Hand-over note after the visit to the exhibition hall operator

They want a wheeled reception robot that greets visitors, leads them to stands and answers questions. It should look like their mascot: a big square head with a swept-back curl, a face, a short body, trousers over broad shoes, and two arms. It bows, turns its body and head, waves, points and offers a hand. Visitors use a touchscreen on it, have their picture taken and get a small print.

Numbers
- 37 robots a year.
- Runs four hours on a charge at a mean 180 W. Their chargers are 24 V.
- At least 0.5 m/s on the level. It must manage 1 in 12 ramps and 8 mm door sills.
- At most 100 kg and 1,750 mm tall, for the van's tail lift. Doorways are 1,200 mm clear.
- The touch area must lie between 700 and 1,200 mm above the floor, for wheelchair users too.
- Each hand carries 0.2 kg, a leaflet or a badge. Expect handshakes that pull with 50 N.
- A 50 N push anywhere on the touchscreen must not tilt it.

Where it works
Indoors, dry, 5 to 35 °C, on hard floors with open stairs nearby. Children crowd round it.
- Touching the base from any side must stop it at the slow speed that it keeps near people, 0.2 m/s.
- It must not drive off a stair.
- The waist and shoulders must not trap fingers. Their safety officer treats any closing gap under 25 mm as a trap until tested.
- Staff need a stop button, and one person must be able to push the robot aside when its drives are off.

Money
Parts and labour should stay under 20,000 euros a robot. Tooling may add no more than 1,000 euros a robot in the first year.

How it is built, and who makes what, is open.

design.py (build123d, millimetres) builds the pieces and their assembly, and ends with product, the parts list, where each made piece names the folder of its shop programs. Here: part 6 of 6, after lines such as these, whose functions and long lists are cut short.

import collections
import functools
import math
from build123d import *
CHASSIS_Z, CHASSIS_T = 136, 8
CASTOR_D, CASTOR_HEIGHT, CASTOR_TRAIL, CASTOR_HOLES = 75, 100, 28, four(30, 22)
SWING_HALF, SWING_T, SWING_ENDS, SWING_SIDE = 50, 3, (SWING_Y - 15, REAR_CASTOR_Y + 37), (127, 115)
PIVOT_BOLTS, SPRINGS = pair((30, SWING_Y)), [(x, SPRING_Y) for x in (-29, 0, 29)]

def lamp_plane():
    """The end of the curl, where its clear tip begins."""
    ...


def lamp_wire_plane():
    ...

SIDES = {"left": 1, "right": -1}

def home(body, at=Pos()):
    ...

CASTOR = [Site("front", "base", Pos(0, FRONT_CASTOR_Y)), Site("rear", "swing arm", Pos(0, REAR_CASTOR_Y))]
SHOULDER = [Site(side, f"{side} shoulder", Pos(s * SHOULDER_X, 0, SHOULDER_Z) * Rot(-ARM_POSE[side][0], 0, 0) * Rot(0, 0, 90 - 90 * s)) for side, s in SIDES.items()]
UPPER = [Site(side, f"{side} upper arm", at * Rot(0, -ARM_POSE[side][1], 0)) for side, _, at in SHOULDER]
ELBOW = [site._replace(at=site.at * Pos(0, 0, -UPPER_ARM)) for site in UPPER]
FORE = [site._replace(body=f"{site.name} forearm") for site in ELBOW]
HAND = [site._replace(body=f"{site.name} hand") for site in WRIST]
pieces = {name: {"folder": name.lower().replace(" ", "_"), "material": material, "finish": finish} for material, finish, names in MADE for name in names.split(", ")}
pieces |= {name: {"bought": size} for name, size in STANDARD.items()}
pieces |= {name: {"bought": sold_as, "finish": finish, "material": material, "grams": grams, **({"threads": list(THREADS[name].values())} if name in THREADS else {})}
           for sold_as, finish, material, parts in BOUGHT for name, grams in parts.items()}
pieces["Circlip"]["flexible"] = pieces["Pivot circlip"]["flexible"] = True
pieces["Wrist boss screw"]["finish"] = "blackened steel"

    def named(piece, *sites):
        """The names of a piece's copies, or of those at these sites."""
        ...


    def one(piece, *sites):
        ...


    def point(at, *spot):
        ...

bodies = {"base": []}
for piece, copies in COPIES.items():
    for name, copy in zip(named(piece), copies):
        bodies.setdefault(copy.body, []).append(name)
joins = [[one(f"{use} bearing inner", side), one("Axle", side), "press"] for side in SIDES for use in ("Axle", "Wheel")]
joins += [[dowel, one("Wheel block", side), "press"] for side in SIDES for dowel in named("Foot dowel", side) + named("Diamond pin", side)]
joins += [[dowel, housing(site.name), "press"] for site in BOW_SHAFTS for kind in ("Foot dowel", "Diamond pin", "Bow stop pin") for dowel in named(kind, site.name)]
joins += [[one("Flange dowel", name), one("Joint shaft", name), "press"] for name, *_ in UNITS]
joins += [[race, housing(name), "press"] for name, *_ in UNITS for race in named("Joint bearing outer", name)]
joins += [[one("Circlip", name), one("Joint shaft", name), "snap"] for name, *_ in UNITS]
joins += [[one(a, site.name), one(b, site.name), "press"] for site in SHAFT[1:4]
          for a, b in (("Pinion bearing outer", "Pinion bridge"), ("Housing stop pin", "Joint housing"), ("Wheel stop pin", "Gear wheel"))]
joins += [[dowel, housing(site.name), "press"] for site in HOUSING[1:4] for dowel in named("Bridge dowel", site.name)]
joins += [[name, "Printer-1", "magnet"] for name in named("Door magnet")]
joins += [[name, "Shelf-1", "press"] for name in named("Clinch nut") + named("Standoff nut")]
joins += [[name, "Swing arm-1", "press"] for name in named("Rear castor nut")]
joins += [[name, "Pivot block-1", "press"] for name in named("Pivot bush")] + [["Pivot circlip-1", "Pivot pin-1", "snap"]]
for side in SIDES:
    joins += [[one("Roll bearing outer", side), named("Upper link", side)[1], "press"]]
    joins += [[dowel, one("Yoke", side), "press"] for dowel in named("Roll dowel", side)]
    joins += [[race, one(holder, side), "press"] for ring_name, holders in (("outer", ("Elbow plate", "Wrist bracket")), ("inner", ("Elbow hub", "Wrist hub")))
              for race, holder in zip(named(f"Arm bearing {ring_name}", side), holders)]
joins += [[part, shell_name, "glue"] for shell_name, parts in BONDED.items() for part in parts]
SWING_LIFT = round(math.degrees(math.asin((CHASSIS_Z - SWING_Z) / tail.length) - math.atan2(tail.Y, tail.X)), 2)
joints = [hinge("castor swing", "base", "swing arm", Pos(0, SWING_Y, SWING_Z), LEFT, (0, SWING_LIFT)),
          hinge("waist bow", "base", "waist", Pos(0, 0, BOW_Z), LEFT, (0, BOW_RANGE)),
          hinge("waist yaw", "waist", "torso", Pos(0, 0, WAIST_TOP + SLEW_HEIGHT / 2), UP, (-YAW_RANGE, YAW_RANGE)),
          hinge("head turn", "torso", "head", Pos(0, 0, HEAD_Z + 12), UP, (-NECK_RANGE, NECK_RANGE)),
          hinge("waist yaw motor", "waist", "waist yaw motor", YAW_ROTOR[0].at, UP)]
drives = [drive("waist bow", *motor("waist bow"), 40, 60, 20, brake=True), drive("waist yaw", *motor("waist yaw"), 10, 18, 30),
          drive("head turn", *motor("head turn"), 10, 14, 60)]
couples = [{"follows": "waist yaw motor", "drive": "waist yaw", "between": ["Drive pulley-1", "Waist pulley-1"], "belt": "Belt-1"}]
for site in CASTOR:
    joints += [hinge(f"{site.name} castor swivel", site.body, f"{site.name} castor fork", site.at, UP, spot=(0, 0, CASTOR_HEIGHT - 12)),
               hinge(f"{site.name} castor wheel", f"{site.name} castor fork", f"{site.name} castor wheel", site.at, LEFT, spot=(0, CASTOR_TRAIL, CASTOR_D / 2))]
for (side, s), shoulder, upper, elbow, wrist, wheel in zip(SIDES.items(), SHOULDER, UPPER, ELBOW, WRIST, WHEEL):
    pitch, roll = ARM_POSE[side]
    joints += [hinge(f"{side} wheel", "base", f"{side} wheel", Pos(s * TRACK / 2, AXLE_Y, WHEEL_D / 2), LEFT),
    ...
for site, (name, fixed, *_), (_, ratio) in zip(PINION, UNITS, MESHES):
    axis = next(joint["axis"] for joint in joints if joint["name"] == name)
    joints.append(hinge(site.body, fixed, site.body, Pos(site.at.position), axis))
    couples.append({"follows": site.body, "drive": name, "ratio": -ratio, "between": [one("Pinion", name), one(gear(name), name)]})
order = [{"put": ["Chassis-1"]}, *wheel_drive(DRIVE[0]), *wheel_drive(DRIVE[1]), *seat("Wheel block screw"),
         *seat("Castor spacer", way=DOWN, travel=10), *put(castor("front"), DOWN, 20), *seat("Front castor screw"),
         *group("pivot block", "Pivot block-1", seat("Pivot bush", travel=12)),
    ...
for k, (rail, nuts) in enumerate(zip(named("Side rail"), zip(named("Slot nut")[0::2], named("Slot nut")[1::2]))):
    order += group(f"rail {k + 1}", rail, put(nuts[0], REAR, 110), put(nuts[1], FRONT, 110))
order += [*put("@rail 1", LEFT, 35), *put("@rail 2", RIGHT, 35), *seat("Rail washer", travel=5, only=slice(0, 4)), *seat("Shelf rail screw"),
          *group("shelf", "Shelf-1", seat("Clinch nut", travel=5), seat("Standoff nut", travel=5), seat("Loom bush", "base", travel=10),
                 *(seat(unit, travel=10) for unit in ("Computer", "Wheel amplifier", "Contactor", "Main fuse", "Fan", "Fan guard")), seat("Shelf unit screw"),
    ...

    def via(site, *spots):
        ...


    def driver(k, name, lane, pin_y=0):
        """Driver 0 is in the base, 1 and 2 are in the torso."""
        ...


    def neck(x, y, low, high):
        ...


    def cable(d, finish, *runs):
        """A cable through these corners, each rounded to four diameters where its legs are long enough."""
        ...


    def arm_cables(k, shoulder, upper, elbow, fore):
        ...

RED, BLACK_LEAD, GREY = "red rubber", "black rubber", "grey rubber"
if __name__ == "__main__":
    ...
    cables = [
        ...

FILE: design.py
        *(cable(1.5, colour, driver(2, "inputs", 830 + 5 * s, pin_y), neck(2.8 + 0.8 * s, -4 + 0.9 * s, 920 + 5 * s, 1330 + 5 * s),
                via(home("head", lamp_wire_plane().location)[0], (1.3 * s, 0, -40), (1.3 * s, 0, 25)),
                via(home("head", lamp_plane().location)[0], (1.3 * s, 0, -34), (1.3 * s, 0, -4))) for s, colour, pin_y in ((1, RED, 6.25), (-1, BLACK_LEAD, -3.75))),
        *(lead for k, sites in enumerate(zip(SHOULDER, UPPER, ELBOW, FORE)) for lead in arm_cables(k + 1, *sites)),
    ]

    product = {
        "name": "Haibao reception and guide robot",
        "yearly": 37,
        "pieces": pieces,
        "bodies": bodies,
        "joins": joins,
        "joints": joints,
        "drives": drives,
        "couples": couples,
        "stops": [{"joint": "castor swing", "at": 0, "between": ["Swing arm-1", "Stop washer-1"]},
                  {"joint": "castor swing", "at": SWING_LIFT, "between": ["Swing arm-1", "Chassis-1"]}],
        "springs": [{"copy": name, "from": ["base", [*spot, CHASSIS_Z]], "to": ["swing arm", [*spot, CASTOR_HEIGHT + SWING_T]]}
                    for name, spot in zip(named("Castor spring"), SPRINGS)],
        "slings": [["Bellows-1", "base", "waist"]],
        "rolls": {"along": [0, -1, 0], "wheels": [[f"{side} wheel", one("Tyre", side)]
                                                  for side in SIDES] + [[f"{site.name} castor wheel", one("Castor wheel", site.name)] for site in CASTOR]},
        "tools": [{"on": f"{site.name.title()} hand-1", "at": point(site.at, 0, 0, -130), "payload_kg": 0.2} for site in HAND],
        "cables": cables,
        "order": order,
        "show": [{"move": {"roll": 400}, "seconds": 1.0},
                 {"move": {"waist bow": 8, "left shoulder pitch": 45, "left elbow": 50, "right elbow": 50}, "light": True, "seconds": 0.9},
                 {"move": {"waist bow": 0, "left shoulder pitch": 115, "left shoulder roll": 20, "left elbow": 60, "right elbow": 0, "head turn": 20}, "seconds": 1.2},
                 {"move": {"left shoulder roll": -5, "left wrist": 70, "head turn": -15}, "seconds": 0.6},
                 {"move": {"left shoulder pitch": 55, "left shoulder roll": 0, "left elbow": 20, "left wrist": 0, "right shoulder pitch": 40, "right elbow": 55,
                           "head turn": 0}, "seconds": 1.0},
                 {"move": {"waist yaw": -28, "head turn": -35, "left shoulder pitch": 0, "right shoulder pitch": 30, "right shoulder roll": 55, "right elbow": 15,
                           "right wrist": -70}, "seconds": 1.0},
                 {"move": {"waist yaw": 0, "head turn": 0, "right shoulder pitch": 0, "right shoulder roll": 0, "right elbow": 0, "right wrist": 0, "left elbow": 0},
                  "seconds": 1.0}],
        # Each joint shaft is screwed between its gear and its link on the bench, before coating, and the dowel's hole is reamed through all three.
        # A floating reamer then opens the outer two holes to a push fit, and the three are numbered as a set.
        "tolerances": {"together": [["Joint shaft", mate] for mate in ("Bow sector", "Gear wheel", "Idler hub", "Head plate", "Waist cheek", "Yoke")]},
        "spec": {"grams": 80000, "size": [None, None, 1550], "volts": 24, "watts": 180, "run_hours": 4},
    }
